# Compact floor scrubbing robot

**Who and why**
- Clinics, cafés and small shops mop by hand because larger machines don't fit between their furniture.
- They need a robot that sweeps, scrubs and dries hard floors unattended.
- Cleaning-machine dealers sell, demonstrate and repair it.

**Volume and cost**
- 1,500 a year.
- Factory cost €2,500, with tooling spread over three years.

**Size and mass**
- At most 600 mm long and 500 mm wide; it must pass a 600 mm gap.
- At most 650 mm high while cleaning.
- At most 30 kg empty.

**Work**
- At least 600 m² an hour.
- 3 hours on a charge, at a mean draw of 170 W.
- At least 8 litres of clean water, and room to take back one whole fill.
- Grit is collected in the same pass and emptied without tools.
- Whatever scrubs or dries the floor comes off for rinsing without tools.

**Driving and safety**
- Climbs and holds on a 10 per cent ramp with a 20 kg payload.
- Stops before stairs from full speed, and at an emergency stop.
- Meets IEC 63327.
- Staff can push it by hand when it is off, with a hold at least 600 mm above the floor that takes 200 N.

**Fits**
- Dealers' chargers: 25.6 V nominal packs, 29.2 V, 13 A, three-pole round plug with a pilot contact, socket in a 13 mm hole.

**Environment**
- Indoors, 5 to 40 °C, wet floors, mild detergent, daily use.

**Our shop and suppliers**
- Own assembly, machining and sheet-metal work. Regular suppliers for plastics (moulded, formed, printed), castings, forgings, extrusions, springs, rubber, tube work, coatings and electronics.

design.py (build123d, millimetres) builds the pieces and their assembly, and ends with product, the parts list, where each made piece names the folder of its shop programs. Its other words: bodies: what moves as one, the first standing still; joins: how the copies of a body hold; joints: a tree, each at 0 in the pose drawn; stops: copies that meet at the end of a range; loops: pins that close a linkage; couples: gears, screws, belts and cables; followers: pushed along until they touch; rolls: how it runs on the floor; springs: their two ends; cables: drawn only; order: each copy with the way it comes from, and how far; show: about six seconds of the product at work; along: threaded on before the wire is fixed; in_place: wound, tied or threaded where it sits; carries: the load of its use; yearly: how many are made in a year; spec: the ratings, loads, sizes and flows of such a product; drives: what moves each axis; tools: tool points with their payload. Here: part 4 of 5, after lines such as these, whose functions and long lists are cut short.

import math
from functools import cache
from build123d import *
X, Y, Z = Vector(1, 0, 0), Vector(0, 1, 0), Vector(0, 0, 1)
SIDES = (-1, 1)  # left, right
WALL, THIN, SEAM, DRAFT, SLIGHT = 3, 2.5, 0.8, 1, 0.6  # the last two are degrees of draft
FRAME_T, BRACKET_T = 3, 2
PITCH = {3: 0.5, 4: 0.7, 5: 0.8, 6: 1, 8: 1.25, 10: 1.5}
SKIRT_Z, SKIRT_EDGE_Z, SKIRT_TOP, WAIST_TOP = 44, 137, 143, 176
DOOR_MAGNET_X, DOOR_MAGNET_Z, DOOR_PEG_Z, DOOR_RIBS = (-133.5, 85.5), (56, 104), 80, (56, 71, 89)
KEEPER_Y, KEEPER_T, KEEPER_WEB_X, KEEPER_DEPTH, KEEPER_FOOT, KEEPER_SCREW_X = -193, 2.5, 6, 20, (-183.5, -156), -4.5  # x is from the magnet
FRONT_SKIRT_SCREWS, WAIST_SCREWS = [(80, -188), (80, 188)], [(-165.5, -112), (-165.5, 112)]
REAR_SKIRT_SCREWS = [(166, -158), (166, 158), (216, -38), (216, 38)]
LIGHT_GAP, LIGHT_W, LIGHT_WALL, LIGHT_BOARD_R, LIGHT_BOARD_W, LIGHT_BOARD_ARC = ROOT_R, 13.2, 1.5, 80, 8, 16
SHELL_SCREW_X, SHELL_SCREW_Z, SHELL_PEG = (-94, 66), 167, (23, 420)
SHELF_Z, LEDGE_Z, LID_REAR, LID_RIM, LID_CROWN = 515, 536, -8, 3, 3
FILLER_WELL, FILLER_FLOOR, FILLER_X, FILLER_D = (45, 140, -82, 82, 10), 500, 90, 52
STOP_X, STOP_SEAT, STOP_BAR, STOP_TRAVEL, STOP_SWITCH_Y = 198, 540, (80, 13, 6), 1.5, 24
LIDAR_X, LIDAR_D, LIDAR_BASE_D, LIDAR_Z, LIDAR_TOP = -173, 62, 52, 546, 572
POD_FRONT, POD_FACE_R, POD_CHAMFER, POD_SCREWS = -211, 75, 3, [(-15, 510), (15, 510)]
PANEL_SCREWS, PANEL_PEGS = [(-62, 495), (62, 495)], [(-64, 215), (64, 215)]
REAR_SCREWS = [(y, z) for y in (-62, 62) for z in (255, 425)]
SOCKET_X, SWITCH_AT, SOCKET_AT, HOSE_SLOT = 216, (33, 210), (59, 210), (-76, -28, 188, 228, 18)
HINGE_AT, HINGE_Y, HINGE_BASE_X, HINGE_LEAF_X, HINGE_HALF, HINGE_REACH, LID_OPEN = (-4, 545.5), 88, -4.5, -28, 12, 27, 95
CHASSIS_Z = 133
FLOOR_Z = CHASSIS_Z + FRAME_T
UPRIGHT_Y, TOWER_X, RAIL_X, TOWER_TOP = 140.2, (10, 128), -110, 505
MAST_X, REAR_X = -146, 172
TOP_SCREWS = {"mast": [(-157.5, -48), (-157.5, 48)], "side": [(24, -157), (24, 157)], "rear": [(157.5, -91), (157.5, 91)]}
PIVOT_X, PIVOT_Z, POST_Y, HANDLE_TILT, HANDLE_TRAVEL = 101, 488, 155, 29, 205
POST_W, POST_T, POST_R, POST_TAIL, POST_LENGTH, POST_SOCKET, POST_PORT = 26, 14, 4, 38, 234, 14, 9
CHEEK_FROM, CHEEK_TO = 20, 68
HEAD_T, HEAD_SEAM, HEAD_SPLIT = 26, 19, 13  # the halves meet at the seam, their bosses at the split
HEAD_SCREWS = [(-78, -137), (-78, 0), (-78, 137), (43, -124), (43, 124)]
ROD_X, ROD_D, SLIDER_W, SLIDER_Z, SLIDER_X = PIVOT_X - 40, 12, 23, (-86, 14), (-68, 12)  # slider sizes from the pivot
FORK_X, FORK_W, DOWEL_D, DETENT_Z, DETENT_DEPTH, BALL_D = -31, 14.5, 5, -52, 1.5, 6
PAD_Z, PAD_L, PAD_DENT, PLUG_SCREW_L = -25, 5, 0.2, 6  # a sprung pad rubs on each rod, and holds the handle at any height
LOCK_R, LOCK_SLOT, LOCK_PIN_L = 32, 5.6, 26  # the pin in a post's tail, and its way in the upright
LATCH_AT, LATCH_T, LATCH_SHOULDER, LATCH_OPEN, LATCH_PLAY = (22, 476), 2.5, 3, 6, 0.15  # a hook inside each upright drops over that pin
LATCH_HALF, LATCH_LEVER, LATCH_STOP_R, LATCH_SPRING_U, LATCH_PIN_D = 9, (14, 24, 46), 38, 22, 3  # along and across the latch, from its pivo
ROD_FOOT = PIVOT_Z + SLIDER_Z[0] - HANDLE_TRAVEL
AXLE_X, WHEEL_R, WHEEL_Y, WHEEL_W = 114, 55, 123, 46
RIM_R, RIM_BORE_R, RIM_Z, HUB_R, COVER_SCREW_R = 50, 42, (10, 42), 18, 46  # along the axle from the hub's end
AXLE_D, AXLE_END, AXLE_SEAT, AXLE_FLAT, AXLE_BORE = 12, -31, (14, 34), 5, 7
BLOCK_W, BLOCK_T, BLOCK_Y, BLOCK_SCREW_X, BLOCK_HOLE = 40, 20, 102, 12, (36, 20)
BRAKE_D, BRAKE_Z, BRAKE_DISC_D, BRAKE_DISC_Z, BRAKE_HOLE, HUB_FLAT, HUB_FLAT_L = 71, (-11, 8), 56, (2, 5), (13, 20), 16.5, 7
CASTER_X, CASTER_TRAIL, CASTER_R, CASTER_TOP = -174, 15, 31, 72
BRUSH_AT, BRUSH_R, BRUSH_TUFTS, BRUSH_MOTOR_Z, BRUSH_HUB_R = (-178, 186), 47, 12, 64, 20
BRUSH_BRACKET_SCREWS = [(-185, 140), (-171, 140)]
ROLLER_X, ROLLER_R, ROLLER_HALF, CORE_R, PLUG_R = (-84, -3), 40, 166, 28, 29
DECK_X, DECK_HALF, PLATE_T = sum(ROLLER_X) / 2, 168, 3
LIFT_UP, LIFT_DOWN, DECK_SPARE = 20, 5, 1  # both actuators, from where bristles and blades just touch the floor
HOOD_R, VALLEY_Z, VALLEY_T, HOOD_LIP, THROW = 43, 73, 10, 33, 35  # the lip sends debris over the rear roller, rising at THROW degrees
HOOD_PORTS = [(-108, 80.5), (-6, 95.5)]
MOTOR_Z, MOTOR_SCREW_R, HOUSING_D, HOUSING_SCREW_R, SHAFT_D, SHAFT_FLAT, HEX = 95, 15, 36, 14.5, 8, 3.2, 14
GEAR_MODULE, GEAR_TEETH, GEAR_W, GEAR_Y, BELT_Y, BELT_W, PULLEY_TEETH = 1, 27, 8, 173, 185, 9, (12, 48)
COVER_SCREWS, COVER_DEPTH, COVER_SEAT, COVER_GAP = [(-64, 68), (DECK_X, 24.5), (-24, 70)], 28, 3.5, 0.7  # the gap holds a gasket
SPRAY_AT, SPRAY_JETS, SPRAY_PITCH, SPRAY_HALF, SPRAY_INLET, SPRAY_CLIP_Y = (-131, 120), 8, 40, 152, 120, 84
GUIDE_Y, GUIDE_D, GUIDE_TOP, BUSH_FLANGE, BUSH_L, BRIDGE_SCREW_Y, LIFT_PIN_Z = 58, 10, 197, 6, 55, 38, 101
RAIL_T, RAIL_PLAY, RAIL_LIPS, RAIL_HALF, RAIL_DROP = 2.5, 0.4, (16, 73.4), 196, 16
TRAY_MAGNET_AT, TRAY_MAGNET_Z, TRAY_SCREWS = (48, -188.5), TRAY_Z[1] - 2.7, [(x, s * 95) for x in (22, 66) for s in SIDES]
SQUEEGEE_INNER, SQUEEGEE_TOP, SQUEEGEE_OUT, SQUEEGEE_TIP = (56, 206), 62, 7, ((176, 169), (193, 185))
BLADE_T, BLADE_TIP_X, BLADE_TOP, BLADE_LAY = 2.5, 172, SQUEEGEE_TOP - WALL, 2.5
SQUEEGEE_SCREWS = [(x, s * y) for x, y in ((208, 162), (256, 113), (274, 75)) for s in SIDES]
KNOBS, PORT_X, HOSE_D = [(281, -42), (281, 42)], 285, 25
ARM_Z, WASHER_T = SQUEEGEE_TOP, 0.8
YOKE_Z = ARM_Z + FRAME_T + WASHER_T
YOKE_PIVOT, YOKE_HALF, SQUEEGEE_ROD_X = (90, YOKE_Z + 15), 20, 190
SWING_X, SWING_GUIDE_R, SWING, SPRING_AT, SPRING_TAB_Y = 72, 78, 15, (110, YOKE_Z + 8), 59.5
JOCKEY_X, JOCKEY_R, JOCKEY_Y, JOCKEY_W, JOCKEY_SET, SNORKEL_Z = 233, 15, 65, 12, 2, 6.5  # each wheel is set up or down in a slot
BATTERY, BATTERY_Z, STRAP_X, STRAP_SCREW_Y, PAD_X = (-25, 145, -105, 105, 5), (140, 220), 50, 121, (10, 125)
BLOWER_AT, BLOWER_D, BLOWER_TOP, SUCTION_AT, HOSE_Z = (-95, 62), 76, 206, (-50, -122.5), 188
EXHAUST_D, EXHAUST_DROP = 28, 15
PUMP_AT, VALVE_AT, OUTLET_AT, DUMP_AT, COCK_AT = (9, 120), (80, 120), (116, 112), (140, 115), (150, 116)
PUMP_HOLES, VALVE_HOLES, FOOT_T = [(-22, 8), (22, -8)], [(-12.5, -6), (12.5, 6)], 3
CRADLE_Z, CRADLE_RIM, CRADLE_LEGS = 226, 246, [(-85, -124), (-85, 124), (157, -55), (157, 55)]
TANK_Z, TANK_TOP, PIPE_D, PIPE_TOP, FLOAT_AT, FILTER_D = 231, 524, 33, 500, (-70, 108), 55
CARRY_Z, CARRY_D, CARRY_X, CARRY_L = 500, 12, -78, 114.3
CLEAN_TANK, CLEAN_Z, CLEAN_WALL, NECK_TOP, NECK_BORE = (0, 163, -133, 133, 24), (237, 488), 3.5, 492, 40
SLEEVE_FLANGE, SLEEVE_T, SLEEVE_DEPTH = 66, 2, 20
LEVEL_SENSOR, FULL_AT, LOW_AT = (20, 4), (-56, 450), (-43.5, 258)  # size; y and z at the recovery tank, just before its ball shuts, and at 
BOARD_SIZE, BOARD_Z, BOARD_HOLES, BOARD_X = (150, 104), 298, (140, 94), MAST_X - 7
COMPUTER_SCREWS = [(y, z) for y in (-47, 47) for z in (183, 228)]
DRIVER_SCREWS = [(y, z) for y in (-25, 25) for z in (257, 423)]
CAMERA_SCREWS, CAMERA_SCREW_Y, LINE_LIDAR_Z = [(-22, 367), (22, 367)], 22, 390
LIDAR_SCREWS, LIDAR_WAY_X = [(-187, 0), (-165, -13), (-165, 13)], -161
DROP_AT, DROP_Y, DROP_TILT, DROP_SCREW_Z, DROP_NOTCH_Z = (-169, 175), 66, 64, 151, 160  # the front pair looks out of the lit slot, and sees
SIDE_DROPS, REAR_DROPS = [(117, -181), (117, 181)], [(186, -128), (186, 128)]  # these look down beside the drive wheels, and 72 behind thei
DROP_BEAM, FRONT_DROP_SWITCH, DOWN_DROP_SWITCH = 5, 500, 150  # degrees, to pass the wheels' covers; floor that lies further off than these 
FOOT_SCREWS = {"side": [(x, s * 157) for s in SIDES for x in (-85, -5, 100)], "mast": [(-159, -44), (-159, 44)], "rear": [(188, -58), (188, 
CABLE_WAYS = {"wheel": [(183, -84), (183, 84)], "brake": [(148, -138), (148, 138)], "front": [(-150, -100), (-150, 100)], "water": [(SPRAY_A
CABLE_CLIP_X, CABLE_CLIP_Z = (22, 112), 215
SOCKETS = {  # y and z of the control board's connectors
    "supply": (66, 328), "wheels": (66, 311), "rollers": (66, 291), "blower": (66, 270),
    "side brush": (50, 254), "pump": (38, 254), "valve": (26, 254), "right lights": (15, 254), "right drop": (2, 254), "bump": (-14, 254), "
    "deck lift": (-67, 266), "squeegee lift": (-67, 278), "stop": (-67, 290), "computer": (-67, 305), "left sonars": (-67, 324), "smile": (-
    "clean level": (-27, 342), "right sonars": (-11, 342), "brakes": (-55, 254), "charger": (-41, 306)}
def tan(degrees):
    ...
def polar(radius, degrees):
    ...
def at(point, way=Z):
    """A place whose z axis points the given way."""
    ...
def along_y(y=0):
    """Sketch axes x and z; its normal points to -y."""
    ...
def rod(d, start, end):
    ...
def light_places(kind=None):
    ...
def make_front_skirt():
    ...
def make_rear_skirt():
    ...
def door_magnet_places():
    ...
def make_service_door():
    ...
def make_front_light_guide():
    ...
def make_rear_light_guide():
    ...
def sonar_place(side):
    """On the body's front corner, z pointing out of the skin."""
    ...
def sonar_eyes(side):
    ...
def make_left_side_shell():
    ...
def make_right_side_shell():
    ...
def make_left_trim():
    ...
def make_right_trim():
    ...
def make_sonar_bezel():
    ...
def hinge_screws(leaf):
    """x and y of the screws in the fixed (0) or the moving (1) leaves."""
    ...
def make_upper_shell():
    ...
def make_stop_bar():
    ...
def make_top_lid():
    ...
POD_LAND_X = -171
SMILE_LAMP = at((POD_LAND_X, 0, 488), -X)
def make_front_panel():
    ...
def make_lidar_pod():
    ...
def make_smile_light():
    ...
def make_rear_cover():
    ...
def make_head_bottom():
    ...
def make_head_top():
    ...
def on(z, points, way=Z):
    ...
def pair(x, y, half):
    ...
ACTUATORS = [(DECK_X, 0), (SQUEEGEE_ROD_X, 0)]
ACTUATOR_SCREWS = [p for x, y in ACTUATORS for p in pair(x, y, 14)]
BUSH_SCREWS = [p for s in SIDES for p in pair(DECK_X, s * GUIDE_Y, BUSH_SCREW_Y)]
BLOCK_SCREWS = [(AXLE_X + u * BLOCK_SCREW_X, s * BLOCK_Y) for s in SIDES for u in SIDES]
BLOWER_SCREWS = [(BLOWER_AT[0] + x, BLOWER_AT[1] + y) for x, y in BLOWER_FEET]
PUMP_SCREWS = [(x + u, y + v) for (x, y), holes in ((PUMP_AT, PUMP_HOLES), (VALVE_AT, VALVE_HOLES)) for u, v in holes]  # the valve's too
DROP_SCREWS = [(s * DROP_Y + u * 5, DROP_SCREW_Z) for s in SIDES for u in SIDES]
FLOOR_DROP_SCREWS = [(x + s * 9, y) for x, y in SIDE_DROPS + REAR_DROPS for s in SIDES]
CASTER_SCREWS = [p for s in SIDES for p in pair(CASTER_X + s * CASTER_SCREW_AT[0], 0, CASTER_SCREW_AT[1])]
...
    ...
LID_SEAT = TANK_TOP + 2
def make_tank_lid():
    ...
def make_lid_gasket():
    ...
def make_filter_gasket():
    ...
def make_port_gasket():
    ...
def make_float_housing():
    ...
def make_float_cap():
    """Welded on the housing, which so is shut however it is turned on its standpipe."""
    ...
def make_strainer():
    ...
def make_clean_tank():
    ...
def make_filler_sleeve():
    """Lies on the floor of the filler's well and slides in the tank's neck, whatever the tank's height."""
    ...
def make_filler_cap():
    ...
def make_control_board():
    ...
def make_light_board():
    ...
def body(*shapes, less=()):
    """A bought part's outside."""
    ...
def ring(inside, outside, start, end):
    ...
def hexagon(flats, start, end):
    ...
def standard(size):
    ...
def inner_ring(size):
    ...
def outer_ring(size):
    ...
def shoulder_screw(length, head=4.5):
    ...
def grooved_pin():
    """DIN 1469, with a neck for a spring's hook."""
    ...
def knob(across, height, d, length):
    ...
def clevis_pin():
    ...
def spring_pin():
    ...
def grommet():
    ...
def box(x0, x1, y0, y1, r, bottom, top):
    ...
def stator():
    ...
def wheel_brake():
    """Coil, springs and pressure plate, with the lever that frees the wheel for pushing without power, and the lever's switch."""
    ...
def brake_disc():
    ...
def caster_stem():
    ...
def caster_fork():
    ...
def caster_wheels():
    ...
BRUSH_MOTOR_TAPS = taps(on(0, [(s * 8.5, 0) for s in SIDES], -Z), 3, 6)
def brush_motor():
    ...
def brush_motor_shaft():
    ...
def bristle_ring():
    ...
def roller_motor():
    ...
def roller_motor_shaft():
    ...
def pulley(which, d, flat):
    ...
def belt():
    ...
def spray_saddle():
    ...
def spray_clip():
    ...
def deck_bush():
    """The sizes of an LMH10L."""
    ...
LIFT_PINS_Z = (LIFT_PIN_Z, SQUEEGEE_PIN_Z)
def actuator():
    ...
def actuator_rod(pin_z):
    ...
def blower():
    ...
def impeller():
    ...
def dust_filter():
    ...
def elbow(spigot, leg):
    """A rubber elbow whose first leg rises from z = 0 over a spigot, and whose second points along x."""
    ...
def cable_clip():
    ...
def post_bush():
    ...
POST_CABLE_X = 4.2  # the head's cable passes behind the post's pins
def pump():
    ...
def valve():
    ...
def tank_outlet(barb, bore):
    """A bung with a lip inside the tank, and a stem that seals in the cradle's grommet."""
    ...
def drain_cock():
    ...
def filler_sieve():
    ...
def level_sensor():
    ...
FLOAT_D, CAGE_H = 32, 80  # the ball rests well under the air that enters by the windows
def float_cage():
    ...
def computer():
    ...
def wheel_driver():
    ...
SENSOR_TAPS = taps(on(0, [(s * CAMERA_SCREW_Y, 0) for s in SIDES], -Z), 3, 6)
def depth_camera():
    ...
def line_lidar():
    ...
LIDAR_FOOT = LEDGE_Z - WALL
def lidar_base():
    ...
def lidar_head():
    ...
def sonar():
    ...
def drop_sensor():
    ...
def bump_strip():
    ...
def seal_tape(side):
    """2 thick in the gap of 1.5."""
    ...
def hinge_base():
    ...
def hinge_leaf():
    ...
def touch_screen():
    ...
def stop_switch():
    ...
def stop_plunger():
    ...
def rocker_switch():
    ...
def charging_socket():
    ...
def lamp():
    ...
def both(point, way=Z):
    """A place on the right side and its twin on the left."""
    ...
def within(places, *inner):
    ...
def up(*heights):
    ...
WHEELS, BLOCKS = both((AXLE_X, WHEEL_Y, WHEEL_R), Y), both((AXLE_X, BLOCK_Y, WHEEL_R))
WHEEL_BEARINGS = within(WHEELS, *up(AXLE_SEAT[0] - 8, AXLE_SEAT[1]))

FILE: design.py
CASTER, BRUSH = Pos(CASTER_X, 0, CASTER_TOP) * Rot(0, 0, 180), Pos(*BRUSH_AT, 0)
CASTER_AXLE = (CASTER_X - CASTER_TRAIL, 0, CASTER_R)
BRUSH_MOTOR, ROLLER_MOTOR = BRUSH * Pos(0, 0, BRUSH_MOTOR_Z), at((DECK_X, DECK_HALF, MOTOR_Z), Y)
HOUSINGS, SHAFTS = across(DECK_HALF, ROLLERS, -Y), across(DECK_HALF, ROLLERS, Y)
ROLLER_BEARINGS = within(HOUSINGS, *up(0, 7)) + across(-ROLLER_HALF, ROLLERS, Y)
STUBS = across(PLATE_OUT, IDLERS, Y) + across(-DECK_HALF, ROLLERS, Y)
LIFTS, GUIDES = on(FLOOR_Z, ACTUATORS), pair(DECK_X, 0, GUIDE_Y)
YOKE_PIN = at((YOKE_PIVOT[0], -YOKE_PIN_HALF, YOKE_PIVOT[1]), Y)
SWING_POINTS, SWING_SHOULDER = [(SWING_X, 0), (SWING_X + SWING_GUIDE_R, 0)], 5
JOCKEYS = within([SQUEEGEE], *both((JOCKEY_X, JOCKEY_Y - JOCKEY_W, JOCKEY_R), -Y))  # at the heads of their screws
HANDLE = Pos(PIVOT_X, 0, PIVOT_Z) * Rot(0, HANDLE_TILT, 0)
HEAD = HANDLE * Pos(0, 0, POST_LENGTH)
SLIDERS = both((PIVOT_X, POST_Y, PIVOT_Z))
DETENT_HEIGHT, PAD_HEIGHT = PIVOT_Z + DETENT_Z, PIVOT_Z + PAD_Z
LATCHES = [latch_place(s * (UPRIGHT_Y - LATCH_SHOULDER / 2)) for s in SIDES]
LATCH_SPRINGS = [latch_place(s * (UPRIGHT_Y - LATCH_SHOULDER)) * at((LATCH_SPRING_U, -LATCH_HALF, 0), -Y) for s in SIDES]
SENSOR_BRACKETS = both((0, DROP_Y, 0))
DROP_SENSORS = within(SENSOR_BRACKETS, DROP_PLACE) + within(on(CHASSIS_Z, SIDE_DROPS + REAR_DROPS), Rot(0, 0, 90))
LEVEL_SENSORS = [at((MAST_X + FRAME_T, *FULL_AT), X), at((REAR_X, *LOW_AT), -X)]
DECK_SPRING_SEAT, SQUEEGEE_SPRING_SEAT = (*GUIDES[0], VALLEY_Z), (SQUEEGEE_ROD_X, 0, SQUEEGEE_SEAT_Z)
FILLER, COCK = Pos(FILLER_X, 0, FILLER_FLOOR), Pos(*COCK_AT, CHASSIS_Z)
HINGES = both((HINGE_AT[0], HINGE_Y, HINGE_AT[1]))
STOP, STOP_SWITCHES = Pos(STOP_X, 0, STOP_SEAT), on(STOP_SEAT, pair(STOP_X, 0, STOP_SWITCH_Y))
EXHAUST = Plane((BLOWER_AT[0], BLOWER_AT[1] - 51, BLOWER_TOP - EXHAUST_DROP), -Z, Y).location
BLOWER, GASKET_Z = Pos(*BLOWER_AT, FLOOR_Z), CRADLE_Z + WALL
FLOAT_REST = PIPE_TOP - CAGE_H + 2 + FLOAT_D / 2
FLOAT_TRAVEL = round(PIPE_TOP - math.sqrt((FLOAT_D / 2) ** 2 - 12 ** 2) - FLOAT_REST, 2)
UPRIGHT_OUT = UPRIGHT_Y + FRAME_T
SHELL_SCREWS = [(x, SHELL_SCREW_Z) for x in SHELL_SCREW_X]
SHELL_TOP_SCREWS = TOP_SCREWS["side"] + TOP_SCREWS["rear"]


def on_mast(x, z):
    return Plane((x, 0, z), -Y, -X).location


def on_sides(y, points, way):
    return [place for s in SIDES for place in across(s * y, points, way * s)]


# Machine screws are bought with a thread-locking patch; clinch nuts in stainless sheet are of the hardened kind.
FASTENERS = {  # size, and places whose z axes point the way they come from
    "Chassis nut": ("CLINCH M4", on(CHASSIS_Z, CHASSIS_NUTS, -Z)),
    "Block screw": ("ISO7380 M6x16", on(FLOOR_Z, BLOCK_SCREWS)),
    "Axle set screw": ("ISO4026 M6x12", within(BLOCKS, *[place * Pos(0, 0, AXLE_FLAT + 12 - BLOCK_W / 2) for place in BLOCK_SET_SCREWS])),
    "Wheel cover screw": ("ISO10642 M3x10", within(WHEELS, *within(COVER_SCREW_PLACES, *up(WHEEL_W - 1)))),
    "Brake screw": ("ISO7380 M4x25", on_sides(BLOCK_Y - BLOCK_T / 2, [(AXLE_X + u, WHEEL_R + v) for u, v in BRAKE_SCREWS], -Y)),
    "Caster screw": ("ISO7380 M5x12", on(FLOOR_Z, CASTER_SCREWS[:2])),
    "Mast caster screw": ("ISO7380 M5x16", on(FLOOR_Z + FRAME_T, CASTER_SCREWS[2:])),
    "Brush bracket nut": ("CLINCH M4", on(CHASSIS_Z - BRACKET_T, BRUSH_BRACKET_SCREWS, -Z)),
    "Brush bracket screw": ("ISO7380 M4x8", on(FLOOR_Z, BRUSH_BRACKET_SCREWS)),
    "Brush motor screw": ("ISO7380 M3x6", [BRUSH_MOTOR * place * Pos(0, 0, BRACKET_T) for place, *_ in BRUSH_MOTOR_TAPS]),
    "Brush hub screw": ("ISO7380 M3x8", on(41, [BRUSH_AT], -Z)),
    "Drop sensor screw": ("ISO7380 M3x8", on(FLOOR_Z, FLOOR_DROP_SCREWS)),
    "Sensor bracket nut": ("CLINCH M3", facing(MAST_X + FRAME_T, DROP_SCREWS, X)),
    "Sensor mount screw": ("ISO7380 M3x8", facing(MAST_X - BRACKET_T, DROP_SCREWS, -X)),
    "Sensor bracket screw": ("ISO7380 M3x6", within(DROP_SENSORS[:2], *on(BRACKET_T, pair(0, 0, 9)))),
    "Keeper nut": ("CLINCH M3", on(CHASSIS_Z - KEEPER_T, KEEPER_SCREWS, -Z)),
    "Keeper screw": ("ISO7380 M3x8", on(FLOOR_Z, KEEPER_SCREWS)),
    "Bush screw": ("ISO7380 M4x12", on(FLOOR_Z + BUSH_FLANGE, BUSH_SCREWS)),
    "Spray clip screw": ("ISO7380 M4x8", on(FLOOR_Z, SPRAY_CLIPS)),
    "Actuator screw": ("ISO7380 M3x8", on(CHASSIS_Z, ACTUATOR_SCREWS, -Z)),
    "Blower screw": ("ISO7380 M4x8", on(CHASSIS_Z, BLOWER_SCREWS, -Z)),
    "Pump nut": ("CLINCH M3", on(CHASSIS_Z, PUMP_SCREWS, -Z)),
    "Pump screw": ("ISO7380 M3x8", on(FLOOR_Z + FOOT_T, PUMP_SCREWS)),
    "Housing screw": ("ISO10642 M3x10", across(PLATE_OUT, HOUSING_SCREWS, Y)),
    "Roller motor screw": ("ISO7380 M3x8", across(PLATE_OUT, MOTOR_SCREWS, Y)),
    "Idler screw": ("ISO10642 M3x10", across(DECK_HALF, IDLERS, -Y)),
    "Stub screw": ("ISO7380 M3x10", across(-PLATE_OUT, ROLLERS, -Y)),
    "Hood screw": ("ISO7380 M4x12", across(PLATE_OUT, HOOD_PORTS, Y)),
    "Drive plate nut": ("CLINCH M3", across(DECK_HALF, COVER_SCREWS, -Y)),
    "Drive cover screw": ("ISO7380 M3x8", across(PLATE_OUT + COVER_SEAT, COVER_SCREWS, Y)),
    "Shaft clip": ("DIN6799 6", within(SHAFTS, Pos(0, 0, CLIP_Z))),
    "Idler clip": ("DIN6799 6", within(STUBS[:2], Pos(0, 0, STUB_GROOVE))),
    "Bridge nut": ("CLINCH M4", on(VALLEY_Z + FRAME_T, BRIDGE_SCREWS)),
    "Bridge screw": ("ISO7380 M4x16", on(VALLEY_Z - VALLEY_T, BRIDGE_SCREWS, -Z)),  # with these out, the deck drops off its guides
    "Tray standoff": (f"STANDOFF M3x{RAIL_DROP}", on(FLOOR_Z, TRAY_SCREWS, -Z)),
    "Tray lid screw": ("ISO10642 M3x10", on(RAIL_Z, TRAY_SCREWS, -Z)),
    "Tray magnet": ("MAGNET 10x3", on(TRAY_MAGNET_Z, [TRAY_MAGNET_AT]) + on(RAIL_Z, [TRAY_MAGNET_AT])),  # the pair draws the tray home
    "Hanger nut": ("CLINCH M4", on(CHASSIS_Z - BRACKET_T, HANGER_SCREWS, -Z)),
    "Hanger screw": ("ISO7380 M4x8", on(FLOOR_Z, HANGER_SCREWS)),
    "Yoke clip": ("DIN6799 5", [YOKE_PIN * Pos(0, 0, YOKE_PIN_GRIP)]),
    "Swing nut": ("ISO7040 M5", within([SQUEEGEE], *on(YOKE_Z + BRACKET_T, SWING_POINTS))),
    "Jockey screw": ("ISO7380 M5x25", JOCKEYS),
    "Jockey nut": ("ISO7040 M5", within(JOCKEYS, at((0, 0, -JOCKEY_W - FRAME_T), -Z))),
    "Squeegee screw": ("TAPPING 2.9x9.5", within([SQUEEGEE], *on(SQUEEGEE_TOP, SQUEEGEE_SCREWS))),
    "Squeegee insert": ("INSERT M6x8", within([SQUEEGEE], *on(BLADE_TOP, KNOBS))),
    "Battery stop": ("STANDOFF M5x20", on(CHASSIS_Z, BATTERY_STOPS)),
    "Strap screw": ("ISO7380 M4x8", on(FLOOR_Z + 1.5, pair(STRAP_X, 0, STRAP_SCREW_Y))),
    "Cradle screw": ("ISO7380 M4x10", on(FLOOR_Z + THIN, CRADLE_LEGS)),
    "Upright screw": ("ISO7380 M4x10", on(FLOOR_Z + FRAME_T, FOOT_SCREWS["side"])),
    "Mast screw": ("ISO7380 M4x10", on(FLOOR_Z + FRAME_T, FOOT_SCREWS["mast"])),
    "Rear upright screw": ("ISO7380 M4x10", on(FLOOR_Z + FRAME_T, FOOT_SCREWS["rear"])),
    "Upright nut": ("CLINCH M4", on_sides(UPRIGHT_Y, SHELL_SCREWS, -Y)),
    "Tower nut": ("CLINCH M4", on(TOWER_TOP - FRAME_T, TOP_SCREWS["side"], -Z)),
    "Rear upright nut": ("CLINCH M4", on(TOWER_TOP - FRAME_T, TOP_SCREWS["rear"], -Z) + facing(REAR_X, REAR_SCREWS + DRIVER_SCREWS, -X)),
    "Mast nut": ("CLINCH M3", on(LIDAR_FOOT - FRAME_T, TOP_SCREWS["mast"], -Z) + facing(MAST_X + FRAME_T, CAMERA_SCREWS, X)),
    "Standoff": ("STANDOFF M3x10", facing(MAST_X + FRAME_T, BOARD_SCREWS + COMPUTER_SCREWS, -X)),
    "Board screw": ("ISO7380 M3x6", facing(BOARD_X - 1.6, BOARD_SCREWS, -X) + facing(BOARD_X - 2, COMPUTER_SCREWS, -X)),
    "Camera bracket screw": ("ISO7380 M3x8", facing(MAST_X - BRACKET_T, CAMERA_SCREWS, -X)),
    "Camera screw": ("ISO7380 M3x6", [sensor * place * Pos(0, 0, BRACKET_T) for sensor in (CAMERA_PLACE, on_mast(MAST_X - BRACKET_T, LINE_LIDAR_Z)) for place, *_ in SENSOR_TAPS]),
    "Lidar screw": ("ISO7380 M3x8", on(LIDAR_FOOT - FRAME_T, LIDAR_SCREWS, -Z)),
    "Driver screw": ("ISO7380 M4x8", facing(REAR_X + FRAME_T + 3, DRIVER_SCREWS, X)),
    "Rod screw": ("ISO7380 M5x12", both((ROD_X, POST_Y, ROD_FOOT - FRAME_T), -Z)),
    "Slider pin": ("ISO2338 5x22", within(SLIDERS, at((0, -11, 0), Y))),
    "Detent ball": ("BALL 6", both((BALL_X, POST_Y, DETENT_HEIGHT), -X)),
    "Detent screw": (f"ISO4026 M8x{PLUG_SCREW_L}", within(SLIDERS, SLIDER_PLUGS[0])),
    "Pad screw": (f"ISO4026 M8x{PLUG_SCREW_L}", within(SLIDERS, SLIDER_PLUGS[1])),
    "Latch nut": ("ISO7040 M5", on_sides(UPRIGHT_OUT, [LATCH_AT], Y)),
    "Post screw": ("ISO7380 M4x12", within([HEAD], *on(POST_SOCKET + WALL, [(u * POST_PORT, s * POST_Y) for s in SIDES for u in SIDES]))),
    "Head screw": ("TAPPING 2.9x9.5", within([HEAD], *on(HEAD_SPLIT - THIN, HEAD_SCREWS, -Z))),
    "Rear skirt screw": ("ISO7380 M4x10", on(FLOOR_Z + 3.5, REAR_SKIRT_SCREWS)),
    "Front skirt screw": ("ISO7380 M4x10", on(FLOOR_Z + 3.5, FRONT_SKIRT_SCREWS)),
    "Waist screw": ("TAPPING 4.2x16", on(CHASSIS_Z, WAIST_SCREWS, -Z)),
    "Carry bar screw": ("ISO7380 M3x10", CARRY_SCREWS),
    "Upper shell screw": ("ISO7380 M4x8", on(TOWER_TOP + THIN, SHELL_TOP_SCREWS)),
    "Ledge screw": ("ISO10642 M3x10", on(LEDGE_Z, TOP_SCREWS["mast"])),
    "Pod screw": ("TAPPING 3.5x16", facing(POD_LAND_X, POD_SCREWS, X)),
    "Front panel screw": ("TAPPING 4.2x16", facing(MAST_X + FRAME_T, PANEL_SCREWS, X)),
    "Side shell screw": ("ISO7380 M4x8", on_sides(UPRIGHT_OUT + THIN, SHELL_SCREWS, Y)),
    "Rear cover screw": ("ISO7380 M4x8", facing(REAR_X + FRAME_T + THIN, REAR_SCREWS, X)),
    "Lid screw": ("TAPPING 2.2x6.5", on(LEDGE_Z + 0.2, hinge_screws(1), -Z)),
    "Hinge screw": ("TAPPING 2.9x9.5", on(LEDGE_Z + 2, hinge_screws(0))),
    "Door magnet": ("MAGNET 10x3", within(door_magnet_places(), at((0, 0, 3), -Z))),
}


def fasteners(name):
    size, places = FASTENERS[name]
    return [place * standard(size) for place in places]


if __name__ == "__main__":
    assembly = Compound(children=[
        make_chassis(),  # Chassis-1
        make_left_upright(),  # Left upright-1
        make_right_upright(),  # Right upright-1
        make_mast(),  # Mast-1
        make_rear_upright(),  # Rear upright-1
        make_camera_bracket(),  # Camera bracket-1
        *[Pos(x, 0, 0) * make_door_keeper() for x in DOOR_MAGNET_X],  # Door keeper
        *[place * grommet() for place in facing(MAST_X + FRAME_T, PANEL_PEGS, -X) + on_sides(UPRIGHT_Y, [SHELL_PEG], Y) + on(CHASSIS_Z, CHASSIS_GROMMETS) + on(CRADLE_Z, [OUTLET_AT, DUMP_AT])],  # Grommet
        make_front_skirt(),  # Front skirt-1
        make_rear_skirt(),  # Rear skirt-1
        make_service_door(),  # Service door-1
        *[place * make_front_light_guide() for place in light_places("front")],  # Front light guide
        *[place * make_rear_light_guide() for place in light_places("rear")],  # Rear light guide
        *[place * make_light_board() for place in light_places()],  # Light board
        make_left_side_shell(),  # Left side shell-1
        make_right_side_shell(),  # Right side shell-1
        make_left_trim(),  # Left trim-1
        make_right_trim(),  # Right trim-1
        *[sonar_place(s) * make_sonar_bezel() for s in SIDES],  # Sonar bezel
        *[place * sonar() for s in SIDES for place in sonar_eyes(s)],  # Sonar
        make_upper_shell(),  # Upper shell-1
        seal_tape(-1),  # Left seal tape-1
        seal_tape(1),  # Right seal tape-1
        make_top_lid(),  # Top lid-1
        *[place * hinge_base() for place in HINGES],  # Hinge base
        *[place * hinge_leaf() for place in HINGES],  # Hinge leaf
        *[place * stop_switch() for place in STOP_SWITCHES],  # Stop switch
        *[place * stop_plunger() for place in STOP_SWITCHES],  # Stop plunger
        STOP * Pos(0, 0, STOP_TRAVEL + 1) * make_stop_bar(),  # Stop bar-1
        make_front_panel(),  # Front panel-1
        make_lidar_pod(),  # Lidar pod-1
        make_smile_light(),  # Smile light-1
        SMILE_LAMP * Pos(0, 0, -1) * lamp(),  # Smile lamp-1
        make_rear_cover(),  # Rear cover-1
        at((SOCKET_X, *SWITCH_AT), X) * rocker_switch(),  # Main switch-1
        at((SOCKET_X, *SOCKET_AT), X) * charging_socket(),  # Charging socket-1
        *[place * body(hexagon(17, 0, 3), less=[rod(13, 0, 3)]) for place in (at((SOCKET_X - THIN, *SOCKET_AT), -X), COCK * Pos(0, 0, FRAME_T))],  # Socket nut
        *[place * make_handle_rod() for place in both((ROD_X, POST_Y, ROD_FOOT))],  # Handle rod
        *[place * make_slider() for place in SLIDERS],  # Slider
        *[place * ring(ROD_D + 0.06, ROD_D + 2.05, 0, 20) for place in within(SLIDERS, *[Pos(ROD_X - PIVOT_X, 0, z) for z in (SLIDER_Z[0], SLIDER_Z[1] - 20)])],  # Slider bush
        *[place * make_detent_spring() for place in both((BALL_X - BALL_SEAT, POST_Y, DETENT_HEIGHT), -X)],  # Detent spring
        *[place * body(rod(BALL_D, 0, PAD_L)) for place in both((PAD_BACK_X, POST_Y, PAD_HEIGHT), X)],  # Friction pad
        *[place * make_pad_spring() for place in both((SPRING_SEAT_X, POST_Y, PAD_HEIGHT), X)],  # Pad spring
        *[place * make_latch() for place in LATCHES],  # Latch
        *[place * shoulder_screw(LATCH_SHOULDER, 3) for place in on_sides(UPRIGHT_Y - LATCH_SHOULDER, [LATCH_AT], -Y)],  # Latch screw
        *[place * grooved_pin() for s in SIDES for place in latch_pin_places(s)],  # Latch pin
        *[place * make_latch_spring() for place in LATCH_SPRINGS],  # Latch spring
        *[HANDLE * place * make_post() for place in both((0, POST_Y, 0))],  # Post
        *[HANDLE * place * body(rod(DOWEL_D, 0, LOCK_PIN_L)) for place in both((0, POST_Y + POST_T / 2, -LOCK_R), -Y)],  # Lock pin
        HANDLE * Pos(0, -POST_Y, -POST_TAIL) * post_bush(),  # Post bush-1

        *[HANDLE * place * make_post_cheek() for place in both((0, POST_Y - POST_T / 2, (CHEEK_FROM + CHEEK_TO) / 2), -Y)],  # Post cheek
        HEAD * make_head_bottom(),  # Head bottom-1
        HEAD * make_head_top(),  # Head top-1
        HEAD * touch_screen(),  # Touch screen-1
        *[place * make_axle_block() for place in BLOCKS],  # Axle block
        *[place * make_axle() for place in WHEELS],  # Axle
        *[place * body(rod(AXLE_BORE + 0.2, 0, 6), rod(10, -1.5, 0), less=[rod(6, -2, 6)]) for place in within(WHEELS, *up(AXLE_END))],  # Axle bush
        *[place * ring(4, LEAD_HOLE + 0.1, 3.7, 7.6) for place in within(WHEELS, *LEAD_WAYS)],  # Lead bush
        *[place * wheel_brake() for place in WHEELS],  # Wheel brake
        *[place * brake_disc() for place in WHEELS],  # Brake disc
        *[place * stator() for place in WHEELS],  # Wheel stator
        *[place * ring(42, 66, 17.4, 19) for place in WHEELS],  # Encoder board
        *[place * ring(48, 60, AXLE_SEAT[0], 15.5) for place in WHEELS],  # Encoder ring
        *[place * ring(74, 2 * RIM_BORE_R - 0.04, 18.5, 39) for place in WHEELS],  # Wheel rotor
        *[place * make_wheel_shell() for place in WHEELS],  # Wheel shell
        *[place * make_wheel_cover() for place in WHEELS],  # Wheel cover
        *[place * make_tyre() for place in WHEELS],  # Tyre
        *[place * ring(AXLE_D - 0.4, 22.1, 0, 5) for place in WHEELS],  # Wheel seal
        *[place * inner_ring("6001") for place in WHEEL_BEARINGS],  # Wheel bearing inner
        *[place * outer_ring("6001") for place in WHEEL_BEARINGS],  # Wheel bearing outer
        CASTER * make_caster_post(),  # Caster post-1
        CASTER * caster_stem(),  # Caster stem-1
        CASTER * caster_fork(),  # Caster fork-1
        at(CASTER_AXLE, Y) * caster_wheels(),  # Caster wheels-1
        make_brush_bracket(),  # Brush bracket-1
        BRUSH_MOTOR * brush_motor(),  # Brush motor-1
        BRUSH_MOTOR * brush_motor_shaft(),  # Brush motor shaft-1
        BRUSH * make_brush_hub(),  # Brush hub-1
        BRUSH * bristle_ring(),  # Bristle ring-1
        make_deck_hood(),  # Deck hood-1
        make_drive_plate(),  # Drive plate-1
        make_idler_plate(),  # Idler plate-1
        make_drive_cover(),  # Drive cover-1
        along_y(PLATE_OUT + 1).location * make_cover_gasket(),  # Cover gasket-1
        *[place * knob(16, 9, 4, 12) for place in across(-PLATE_OUT, HOOD_PORTS, -Y)],  # Thumb screw
        *[place * make_bearing_housing() for place in HOUSINGS],  # Bearing housing
        *[place * ring(10.6, 17.1, HOUSING_L - 4, HOUSING_L) for place in HOUSINGS],  # Roller seal
        *[place * ring(10.7, 26, 0, STUB_COLLAR + 0.2) for place in STUBS[2:]],  # Idler seal
        *[place * inner_ring("608") for place in ROLLER_BEARINGS],  # Roller bearing inner
        *[place * outer_ring("608") for place in ROLLER_BEARINGS],  # Roller bearing outer
        *[place * make_roller_shaft() for place in SHAFTS],  # Roller shaft
        *[place * make_idler_stub() for place in STUBS],  # Idler stub
        *[place * make_roller_gear() for place in across(GEAR_Y, ROLLERS, Y)],  # Roller gear
        *[place * make_idler_gear() for place in across(GEAR_Y, IDLERS, Y)],  # Idler gear
        ROLLER_MOTOR * roller_motor(),  # Roller motor-1
        ROLLER_MOTOR * roller_motor_shaft(),  # Roller motor shaft-1
        at((DECK_X, BELT_Y, MOTOR_Z), Y) * pulley(0, 5, 2),  # Motor pulley-1
        at((ROLLER_X[1], BELT_Y, ROLLER_R), Y) * pulley(1, SHAFT_D, SHAFT_FLAT),  # Roller pulley-1
        belt(),  # Belt-1
        *[place * make_roller_core() for place in across(0, ROLLERS, Y)],  # Roller core
        *[place * ring(2 * CORE_R + 0.1, 2 * ROLLER_R, THIN - ROLLER_HALF, ROLLER_HALF - THIN) for place in across(0, ROLLERS, Y)],  # Bristle sleeve
        *[place * make_drive_plug() for place in across(ROLLER_HALF, ROLLERS, -Y)],  # Drive plug
        *[place * make_roller_spring() for place in across(ROLLER_HALF - SHAFT_TAIL, ROLLERS, -Y)],  # Roller spring
        *[place * make_idler_plug() for place in across(-ROLLER_HALF, ROLLERS, Y)],  # Idler plug
        Pos(SPRAY_AT[0], 0, SPRAY_AT[1]) * make_spray_tube(),  # Spray tube-1
        Pos(SPRAY_AT[0], SPRAY_INLET, SPRAY_AT[1]) * spray_saddle(),  # Spray saddle-1
        *[place * spray_clip() for place in on(SPRAY_AT[1], SPRAY_CLIPS)],  # Spray clip
        *[place * body(rod(6.3, 0, 8), rod(8, -2, 0)) for place in both((SPRAY_AT[0], SPRAY_HALF, SPRAY_AT[1]), -Y)],  # Spray plug
        *[place * make_deck_guide() for place in on(VALLEY_Z, GUIDES)],  # Deck guide
        Pos(*GUIDES[0], FLOOR_Z) * make_guide_steady(),  # Guide steady-1
        Pos(*GUIDES[1], FLOOR_Z) * deck_bush(),  # Deck bush-1
        Pos(DECK_SPRING_SEAT) * make_deck_spring(),  # Deck spring-1
        Pos(DECK_X, 0, 0) * make_lift_bridge(),  # Lift bridge-1
        *[place * actuator() for place in LIFTS],  # Actuator
        LIFTS[0] * actuator_rod(LIFT_PIN_Z),  # Actuator rod-1
        LIFTS[1] * Rot(0, 0, 90) * actuator_rod(SQUEEGEE_PIN_Z),  # Long actuator rod-1
        *[at((x, y, z), way) * spring_pin() for (x, y), z, way in zip(ACTUATORS, LIFT_PINS_Z, (X, Y))],  # Lift pin
        make_tray_lid(),  # Tray lid-1
        make_debris_tray(),  # Debris tray-1
        *[Pos(YOKE_PIVOT[0], 0, 0) * Rot(0, 0, turn) * make_yoke_hanger() for turn in (180, 0)],  # Yoke hanger
        YOKE_PIN * clevis_pin(),  # Yoke pin-1
        SQUEEGEE * make_yoke(),  # Yoke-1
        Pos(SQUEEGEE_SPRING_SEAT) * make_squeegee_spring(),  # Squeegee spring-1
        SQUEEGEE * make_squeegee_arm(),  # Squeegee arm-1
        *[SQUEEGEE * place * shoulder_screw(SWING_SHOULDER) for place in on(YOKE_Z - SWING_SHOULDER, SWING_POINTS, -Z)],  # Swing screw
        *[SQUEEGEE * place * ring(6.1, 14, 0, WASHER_T) for z in (ARM_Z - WASHER_T, ARM_Z + FRAME_T) for place in on(z, SWING_POINTS)],  # Thrust washer
        *[SQUEEGEE * place * make_centring_spring() for place in both((SPRING_AT[0], YOKE_HALF, SPRING_AT[1]), Y)],  # Centring spring
        *[place * ring(5.2, 8, -JOCKEY_W, 0) for place in JOCKEYS],  # Jockey bush
        *[place * ring(8.1, 2 * JOCKEY_R, 0.2 - JOCKEY_W, -0.2) for place in JOCKEYS],  # Jockey wheel
        SQUEEGEE * make_squeegee_carrier(),  # Squeegee carrier-1
        SQUEEGEE * make_blade_holder(),  # Blade holder-1
        SQUEEGEE * make_rear_blade(),  # Rear blade-1
        SQUEEGEE * make_front_blade(),  # Front blade-1
        *[SQUEEGEE * place * knob(24, 16, 6, 14) for place in on(SQUEEGEE_TOP + FRAME_T, KNOBS)],  # Squeegee knob
        body(box(*BATTERY, *BATTERY_Z)),  # Battery-1
        *[place * make_battery_pad() for place in on(FLOOR_Z, [(x, 0) for x in PAD_X]) + [Pos(STRAP_X, 0, BATTERY_Z[1])]],  # Battery pad
        Pos(STRAP_X, 0, 0) * make_battery_strap(),  # Battery strap-1
        BLOWER * blower(),  # Blower-1
        BLOWER * impeller(),  # Impeller-1
        EXHAUST * elbow(EXHAUST_D, 43),  # Exhaust elbow-1
        Pos(*PUMP_AT, FLOOR_Z) * pump(),  # Pump-1
        Pos(*VALVE_AT, FLOOR_Z) * valve(),  # Valve-1
        make_cradle(),  # Cradle-1
        Pos(*SUCTION_AT, BLOWER_TOP) * elbow(HOSE_D, 14),  # Suction elbow-1
        Pos(*BLOWER_AT, BLOWER_TOP + 2 + THIN) * dust_filter(),  # Dust filter-1
        Pos(*BLOWER_AT, GASKET_Z) * make_filter_gasket(),  # Filter gasket-1
        *[place * make_port_gasket() for place in (Pos(*SUCTION_AT, GASKET_Z), Pos(*BLOWER_AT, BLOWER_TOP))],  # Port gasket
        make_recovery_tank(),  # Recovery tank-1
        at((CARRY_X, 0, CARRY_Z), X) * make_carry_bar(),  # Carry bar-1
        make_strainer(),  # Strainer-1
        make_float_housing(),  # Float housing-1
        make_float_cap(),  # Float cap-1
        Pos(*FLOAT_AT, PIPE_TOP) * float_cage(),  # Float cage-1
        Pos(*FLOAT_AT, FLOAT_REST) * body(Solid.make_sphere(FLOAT_D / 2)),  # Float ball-1
        make_tank_lid(),  # Tank lid-1
        Pos(0, 0, LID_SEAT - 3) * make_lid_gasket(),  # Lid gasket-1
        make_clean_tank(),  # Clean tank-1
        Pos(*OUTLET_AT, CLEAN_Z[0]) * tank_outlet(5, 3),  # Tank outlet-1
        Pos(*DUMP_AT, CLEAN_Z[0]) * tank_outlet(9.5, 7),  # Drain outlet-1
        COCK * drain_cock(),  # Drain cock-1
        *[place * level_sensor() for place in LEVEL_SENSORS],  # Level sensor
        FILLER * make_filler_sleeve(),  # Filler sleeve-1
        FILLER * filler_sieve(),  # Filler sieve-1
        FILLER * Pos(0, 0, SLEEVE_T) * make_filler_cap(),  # Filler cap-1
        on_mast(BOARD_X, BOARD_Z) * make_control_board(),  # Control board-1
        on_mast(BOARD_X, (COMPUTER_SCREWS[0][1] + COMPUTER_SCREWS[1][1]) / 2) * computer(),  # Computer-1
        wheel_driver(),  # Wheel driver-1
        CAMERA_PLACE * depth_camera(),  # Depth camera-1
        on_mast(MAST_X - BRACKET_T, LINE_LIDAR_Z) * line_lidar(),  # Line lidar-1
        Pos(LIDAR_X, 0, 0) * lidar_base(),  # Lidar base-1
        Pos(LIDAR_X, 0, 0) * lidar_head(),  # Lidar head-1
        *[place * make_sensor_bracket() for place in SENSOR_BRACKETS],  # Sensor bracket
        *[place * drop_sensor() for place in DROP_SENSORS],  # Drop sensor
        bump_strip(),  # Bump strip-1
        *[place * cable_clip() for place in on_sides(UPRIGHT_Y, [(x, CABLE_CLIP_Z) for x in CABLE_CLIP_X], -Y)],  # Cable clip
        *fasteners("Chassis nut"),  # Chassis nut
        *fasteners("Block screw"),  # Block screw
        *fasteners("Axle set screw"),  # Axle set screw
        *fasteners("Wheel cover screw"),  # Wheel cover screw
        *fasteners("Brake screw"),  # Brake screw
        *fasteners("Caster screw"),  # Caster screw
        *fasteners("Mast caster screw"),  # Mast caster screw
        *fasteners("Brush bracket nut"),  # Brush bracket nut
        *fasteners("Brush bracket screw"),  # Brush bracket screw
        *fasteners("Brush motor screw"),  # Brush motor screw
        *fasteners("Brush hub screw"),  # Brush hub screw
        *fasteners("Drop sensor screw"),  # Drop sensor screw
        *fasteners("Sensor bracket nut"),  # Sensor bracket nut
        *fasteners("Sensor mount screw"),  # Sensor mount screw
        *fasteners("Sensor bracket screw"),  # Sensor bracket screw
        *fasteners("Keeper nut"),  # Keeper nut
        *fasteners("Keeper screw"),  # Keeper screw
        *fasteners("Bush screw"),  # Bush screw
        *fasteners("Spray clip screw"),  # Spray clip screw
        *fasteners("Actuator screw"),  # Actuator screw
        *fasteners("Blower screw"),  # Blower screw
        *fasteners("Pump nut"),  # Pump nut
        *fasteners("Pump screw"),  # Pump screw
        *fasteners("Housing screw"),  # Housing screw
        *fasteners("Roller motor screw"),  # Roller motor screw
        *fasteners("Idler screw"),  # Idler screw
        *fasteners("Stub screw"),  # Stub screw
        *fasteners("Hood screw"),  # Hood screw
        *fasteners("Drive plate nut"),  # Drive plate nut
        *fasteners("Drive cover screw"),  # Drive cover screw
        *fasteners("Shaft clip"),  # Shaft clip
        *fasteners("Idler clip"),  # Idler clip
        *fasteners("Bridge nut"),  # Bridge nut
        *fasteners("Bridge screw"),  # Bridge screw
        *fasteners("Tray standoff"),  # Tray standoff
        *fasteners("Tray lid screw"),  # Tray lid screw
        *fasteners("Tray magnet"),  # Tray magnet
        *fasteners("Hanger nut"),  # Hanger nut
        *fasteners("Hanger screw"),  # Hanger screw
        *fasteners("Yoke clip"),  # Yoke clip
        *fasteners("Swing nut"),  # Swing nut
        *fasteners("Jockey screw"),  # Jockey screw
        *fasteners("Jockey nut"),  # Jockey nut
        *fasteners("Squeegee screw"),  # Squeegee screw
        *fasteners("Squeegee insert"),  # Squeegee insert
        *fasteners("Battery stop"),  # Battery stop
        *fasteners("Strap screw"),  # Strap screw
        *fasteners("Cradle screw"),  # Cradle screw
        *fasteners("Upright screw"),  # Upright screw
        *fasteners("Mast screw"),  # Mast screw
        *fasteners("Rear upright screw"),  # Rear upright screw
        *fasteners("Upright nut"),  # Upright nut
        *fasteners("Tower nut"),  # Tower nut
        *fasteners("Rear upright nut"),  # Rear upright nut
        *fasteners("Mast nut"),  # Mast nut
        *fasteners("Standoff"),  # Standoff
        *fasteners("Board screw"),  # Board screw
        *fasteners("Camera bracket screw"),  # Camera bracket screw
        *fasteners("Camera screw"),  # Camera screw
        *fasteners("Lidar screw"),  # Lidar screw
        *fasteners("Driver screw"),  # Driver screw
        *fasteners("Rod screw"),  # Rod screw
        *fasteners("Slider pin"),  # Slider pin
        *fasteners("Detent ball"),  # Detent ball
        *fasteners("Detent screw"),  # Detent screw
        *fasteners("Pad screw"),  # Pad screw
        *fasteners("Latch nut"),  # Latch nut
        *fasteners("Post screw"),  # Post screw
        *fasteners("Head screw"),  # Head screw
        *fasteners("Rear skirt screw"),  # Rear skirt screw
        *fasteners("Front skirt screw"),  # Front skirt screw
        *fasteners("Waist screw"),  # Waist screw
        *fasteners("Carry bar screw"),  # Carry bar screw
        *fasteners("Upper shell screw"),  # Upper shell screw
        *fasteners("Ledge screw"),  # Ledge screw
        *fasteners("Pod screw"),  # Pod screw
        *fasteners("Front panel screw"),  # Front panel screw
        *fasteners("Side shell screw"),  # Side shell screw
        *fasteners("Rear cover screw"),  # Rear cover screw
        *fasteners("Lid screw"),  # Lid screw
        *fasteners("Hinge screw"),  # Hinge screw
        *fasteners("Door magnet"),  # Door magnet
    ])


# ---------------------------------------------------------------- the product

CHAMPAGNE, BLACK, GREY, AMBER = "#bba59c paint", "#2b2b2d plastic", "#55575a plastic", "#ffb347 plastic"


def made(material, finish, *names, **more):
    return {name: {"folder": name.lower().replace(" ", "_"), "material": material, "finish": finish, **more} for name in names}


def stainless(grade, *names, finish="stainless steel"):
    return {name: {"bought": FASTENERS[name][0], "material": grade, "finish": finish} for name in names}


def bought(name, grams, material, finish, holes=(), **more):
    return {"bought": name, "grams": grams, "material": material, "finish": finish, **({"threads": tapped_threads(holes)} if holes else {}), **more}


def tapped_threads(holes):
    return [{"male": False, "d": d, "pitch": PITCH[d], "from": xyz(place.position), "to": xyz((place * Pos(0, 0, -depth)).position)} for place, d, depth in holes]


def thread(d, start, end, male=True, pitch=None):
    return [{"male": male, "d": d, "pitch": pitch or PITCH[d], "from": [0, 0, start], "to": [0, 0, end]}]


def xyz(point):
    return [round(v, 3) + 0.0 for v in point]


def named(*names):
    """Copies by name: a name without a number is its first copy, or all of a fastener."""
    return [copy for name in names for copy in ([name] if name[-1].isdigit() else [f"{name}-{k + 1}" for k in range(len(FASTENERS[name][1]) if name in FASTENERS else 1)])]


def share(name, side, count=None):
    """The copies that belong to the first (1) or the second (2) of a pair."""
    count = count or len(FASTENERS[name][1]) // 2
    return [f"{name}-{(side - 1) * count + k + 1}" for k in range(count)]


def joined(how, host, *names):
    return [[copy, *named(host), how] for copy in named(*names)]


def put(way, travel, *names, **more):
    return [{"put": named(*names), "from": xyz(way), "travel": travel, **more}]


def fit(*names, travel=20):
    """Steps that put fasteners in along their own axes, and clips from the side."""
    ways = {}
    for copy in named(*names):
        name, number = copy.rsplit("-", 1)
        size, places = FASTENERS[name]
        place = places[int(number) - 1]
        ways.setdefault(tuple(xyz(-place.x_axis.direction if size.startswith("DIN6799") else place.z_axis.direction)), []).append(copy)
    return [{"put": copies, "from": list(way), "travel": travel} for way, copies in ways.items()]


def first(*names):
    return [{"put": named(*names)}]


def group(name, way, travel, *steps):
    """What is built on the bench and then goes in as one; without a travel, the way is a path."""
    return [{"group": name, "steps": sum(steps, [])}, {"put": ["@" + name], **({"from": xyz(way), "travel": travel} if travel else {"path": way})}]


def joint(name, kind, parent, point, axis, limits=None, moves=None, **more):
    return {"name": name, "type": kind, "on": parent, "moves": moves or name, "at": xyz(point), "axis": xyz(axis), **({"range": limits} if limits else {}), **more}


PAIR = list(zip((1, 2), ("left", "right"), SIDES))
ROLLER_NAMES = list(zip((1, 2), ("front", "rear"), ROLLER_X))
FLOOR_GROMMETS = [f"Grommet-{k + 5}" for k in range(len(CHASSIS_GROMMETS))]
CRADLE_GROMMETS = [f"Grommet-{k + 5 + len(CHASSIS_GROMMETS)}" for k in range(2)]
RODS = named("Actuator rod", "Long actuator rod")
POST_WAY, SQUEEGEE_UP = Z.rotate(Axis.Y, HANDLE_TILT), SQUEEGEE.z_axis.direction
LATCHES_OPEN = {f"{side} latch": LATCH_OPEN for _, side, _ in PAIR}
WHEEL_MOTOR = "frameless outer-rotor brushless motor 84 x 20, 24 V 80 W, with Hall sensors"
ACTUATOR = "lead screw linear actuator 24 V 8 W 150 N, 25 stroke, with limit switches"
STOP_SWITCH = "snap-in latching stop switch 12 mm, 30 V 3 A, normally closed, 6 N, pull to release"
BLOWER_MOTOR = "suction motor with fan, brushless, 24 V 90 W 30000 rpm, 6 kPa sealed, on rubber feet"
BRAKE = "spring-applied brake 71 x 19, 3 N m, 24 V 7 W, sealed, with hand release and a 2 A switch that is closed only while the lever is home"
DROP_SENSOR = (f"infrared time-of-flight drop sensor 5 V, 600 range, {DROP_BEAM} degree beam, open collector, "
               f"on while it sees floor within a stored distance: {FRONT_DROP_SWITCH} in front, {DOWN_DROP_SWITCH} looking down")
STROKE, YOKE_SWING = [-LIFT_DOWN, LIFT_UP], [-2.9, 11.5]  # the yoke's degrees at the ends of the stroke


def wheel_steps(k, side, s):
    out = Y * s
    inner, outer = share("Wheel bearing inner", k, 2), share("Wheel bearing outer", k, 2)
    return group(f"{side} wheel", out, 65, first(f"Wheel shell-{k}"), put(-out, 50, f"Tyre-{k}"), put(out, 40, inner[0], outer[0]),
                 put(out, 35, f"Encoder ring-{k}"), put(out, 30, f"Wheel rotor-{k}"),
                 group(f"{side} stator", out, 75, first(f"Axle-{k}"), put(-out, 10, f"Axle bush-{k}"), put(-X, 10, f"Lead bush-{2 * k - 1}"), put(X, 10, f"Lead bush-{2 * k}"), put(out, 30, f"Wheel stator-{k}"), put(-out, 50, f"Encoder board-{k}")),
                 group(f"{side} wheel cover", out, 20, first(f"Wheel cover-{k}"), put(-out, 12, inner[1], outer[1])), fit(*share("Wheel cover screw", k)),
                 put(-out, 40, f"Wheel seal-{k}"))


def block_steps(k, side, s):
    return group(f"{side} block", -Z, 20, first(f"Axle block-{k}"), put(Y * s, 10, f"Wheel brake-{k}", f"Brake disc-{k}"), fit(*share("Brake screw", k), travel=30))


def sensor_steps(k, side, _):
    return group(f"{side} drop sensor", -X, 20, first(f"Sensor bracket-{k}"), put(-DROP_PLACE.z_axis.direction, 10, f"Drop sensor-{k}"), fit(*share("Sensor bracket screw", k)))


def upright_steps(k, side, s):
    bushes = share("Slider bush", k, 2)
    return group(f"{side} upright", Z, 120, first(f"{side.title()} upright"), fit(*share("Upright nut", k), f"Tower nut-{k}"), put(Y * s, 10, f"Grommet-{k + 2}"), put(-Y * s, 5, *share("Cable clip", k, 2)),
                 group(f"{side} slider", Y * s, 40, first(f"Slider-{k}"), put(-Z, 25, bushes[0]), put(Z, 25, bushes[1]),
                       group(f"{side} post", POST_WAY, 60, first(f"Post-{k}"), put(-Y * s, 5, f"Post cheek-{k}"), put(-POST_WAY, 8, "Post bush") * (s < 0)), put(Y * s, 30, f"Slider pin-{k}", f"Lock pin-{k}")),
                 put(Z, 325, f"Handle rod-{k}"), fit(f"Rod screw-{k}"), put(-X, 28, f"Detent ball-{k}"), put(-X, 28, f"Friction pad-{k}"), put(-X, 25, f"Detent spring-{k}", f"Pad spring-{k}"),
                 fit(f"Detent screw-{k}", f"Pad screw-{k}"), put(-Y * s, 10, *share("Latch pin", k, 2)), put(-Y * s, 10, f"Latch-{k}"), put(-Y * s, 20, f"Latch screw-{k}"), fit(f"Latch nut-{k}"),
                 put(-Y * s, 10, f"Latch spring-{k}"))


def roller_steps(k, end, _):
    return group(f"{end} roller", -Y, 390, first(f"Roller core-{k}"), put(Y, 340, f"Bristle sleeve-{k}"), put(Y, 60, f"Drive plug-{k}"), put(Y, 55, f"Roller spring-{k}"), put(-Y, 20, f"Idler plug-{k}"),
                 put(-Y, 10, f"Roller bearing inner-{k + 4}", f"Roller bearing outer-{k + 4}"))


def spindle_steps(k, end, _):
    inner, outer = share("Roller bearing inner", k, 2), share("Roller bearing outer", k, 2)
    return (group(f"{end} spindle", -Y, 40, first(f"Bearing housing-{k}"), put(Y, 18, inner[1], outer[1]), put(Y, 10, inner[0], outer[0]), put(-Y, 10, f"Roller seal-{k}"),
                  put(-Y, 50, f"Roller shaft-{k}"))
            + fit(*share("Housing screw", k)))


def side_shell_steps(k, side, s):
    out = sonar_place(s).z_axis.direction
    return group(f"{side} side shell", Y * s, 160, first(f"{side.title()} side shell"), put(Z, 20, f"{side.title()} trim"), put(-out, 16, *share("Sonar", k, 2)), put(out, 8, f"Sonar bezel-{k}"))


def route(d, *corners, finish="black rubber", bend=3.3):
    """A cable along straight runs and round bends; a corner is (x, y, z) on the frame or (x, y, z, body)."""
    points = [Vector(*corner[:3]) for corner in corners]
    ways = [(b - a).normalized() for a, b in zip(points, points[1:])]
    through = [(corners[0], points[0], ways[0])]
    for corner, point, come, go in zip(corners[1:], points[1:], ways, ways[1:]):
        back = bend * d * tan(come.get_angle(go) / 2)
        through += [(corner, point - come * back, come), (corner, point + go * back, go)]
    through.append((corners[-1], points[-1], ways[-1]))
    return {"d": d, "finish": finish, "through": [[(*corner, "frame")[3], xyz(point), xyz(way)] for corner, point, way in through]}


def plug(socket, x, side_y, pin=0):
    """The first corners of a lead: out of a connector on the control board, and sideways past the mast."""
    y, z = SOCKETS[socket]
    return (BOARD_X - 1.6, y - pin, z), (x, y - pin, z), (x, side_y, z)


def spot(place, point, *body):
    return (*xyz((place * Pos(point)).position), *body)


def light_drop(place, inward=12):
    """From a light board down through the skirt's top, and inward over the chassis."""
    way, low = polar(1, LIGHT_BOARD_ARC + 2), FLOOR_Z + 1.4 - SKIRT_TOP
    return [spot(place, way * r + Z * z) for r, z in ((LIGHT_BOARD_R, 1), (LIGHT_BOARD_R, low), (LIGHT_BOARD_R - inward, low))]


def light_leads(k, side, s):
    front, rear = light_drop(light_places("front")[k - 1]), light_drop(light_places("rear")[k - 1])
    low = front[-1][2]
    start = [*plug(f"{side} lights", -165, s * 112), (-150, s * 122, 160), (-140, s * 128, low)]
    return [route(1.6, *start, *front[::-1]), route(1.6, *start, (-112, s * 171, low), (rear[-1][0] - 12, s * 171, low), *rear[::-1])]


def wheel_leads(s, *start):
    """Three cores of 0.75 mm2 and nine of 0.08."""
    x, y = CABLE_WAYS["wheel"][1]
    hub = (AXLE_X, s * (WHEEL_Y + AXLE_CABLE_Z), WHEEL_R)
    return [route(6, *start, (x, s * y, 112), (AXLE_X, s * 70, WHEEL_R), hub), route(3.5, hub, (AXLE_X + 21, *hub[1:])), route(3.2, hub, (AXLE_X - 21, *hub[1:]))]


def left_trunk(z):
    return (-160, -94, z), (-46, -96, z), (-20, -122, z), (150, -122, z)


def right_trunk(y, z):
    return (-160, 106, z), (-65, 107, z), (-25, y, z)


def rear_leads(k, side, s):
    """To a wheel's brake with its lever's switch, and to the drop sensors beside and behind it, through one grommet."""
    (x, y), seat = CABLE_WAYS["brake"][k - 1], s * (WHEEL_Y - 5)
    trunk = lambda z: [*left_trunk(z - 3)[:3], (8, -128, z), (128, -128, z)] if s < 0 else [*right_trunk(125, z), (128, 125, z)]
    down = lambda dx, z: [(x + dx, y, z - 3 if s < 0 else 180), (x + dx, y, 121)]
    return [route(3, *plug("brakes", -164 - 3.5 * k, s * 96), *trunk(212.5), *down(-1.5, 212.5), (AXLE_X, seat, 121), (AXLE_X, seat, WHEEL_R + BRAKE_D / 2)),
            route(2, *plug(f"{side} drop", -165, s * 98), *trunk(209), *down(1.5, 209), (x + 1.5, SIDE_DROPS[k - 1][1], 126), (SIDE_DROPS[0][0] + 13, SIDE_DROPS[k - 1][1], 126)),
            route(2, *plug(f"{side} drop", -167, s * 98), *trunk(207), *down(1.5, 207), (x + 12, REAR_DROPS[k - 1][1], 124), (REAR_DROPS[0][0] - 13, REAR_DROPS[k - 1][1], 124))]


POST_CABLE = [spot(HANDLE, (u, -POST_Y, z), "handle") for u, z in ((POST_CABLE_X, -POST_TAIL - 12), (POST_CABLE_X, 20), (0, 50), (0, POST_LENGTH + 22))]

product = {
    "name": "Compact floor scrubbing robot",
    "yearly": 1500,
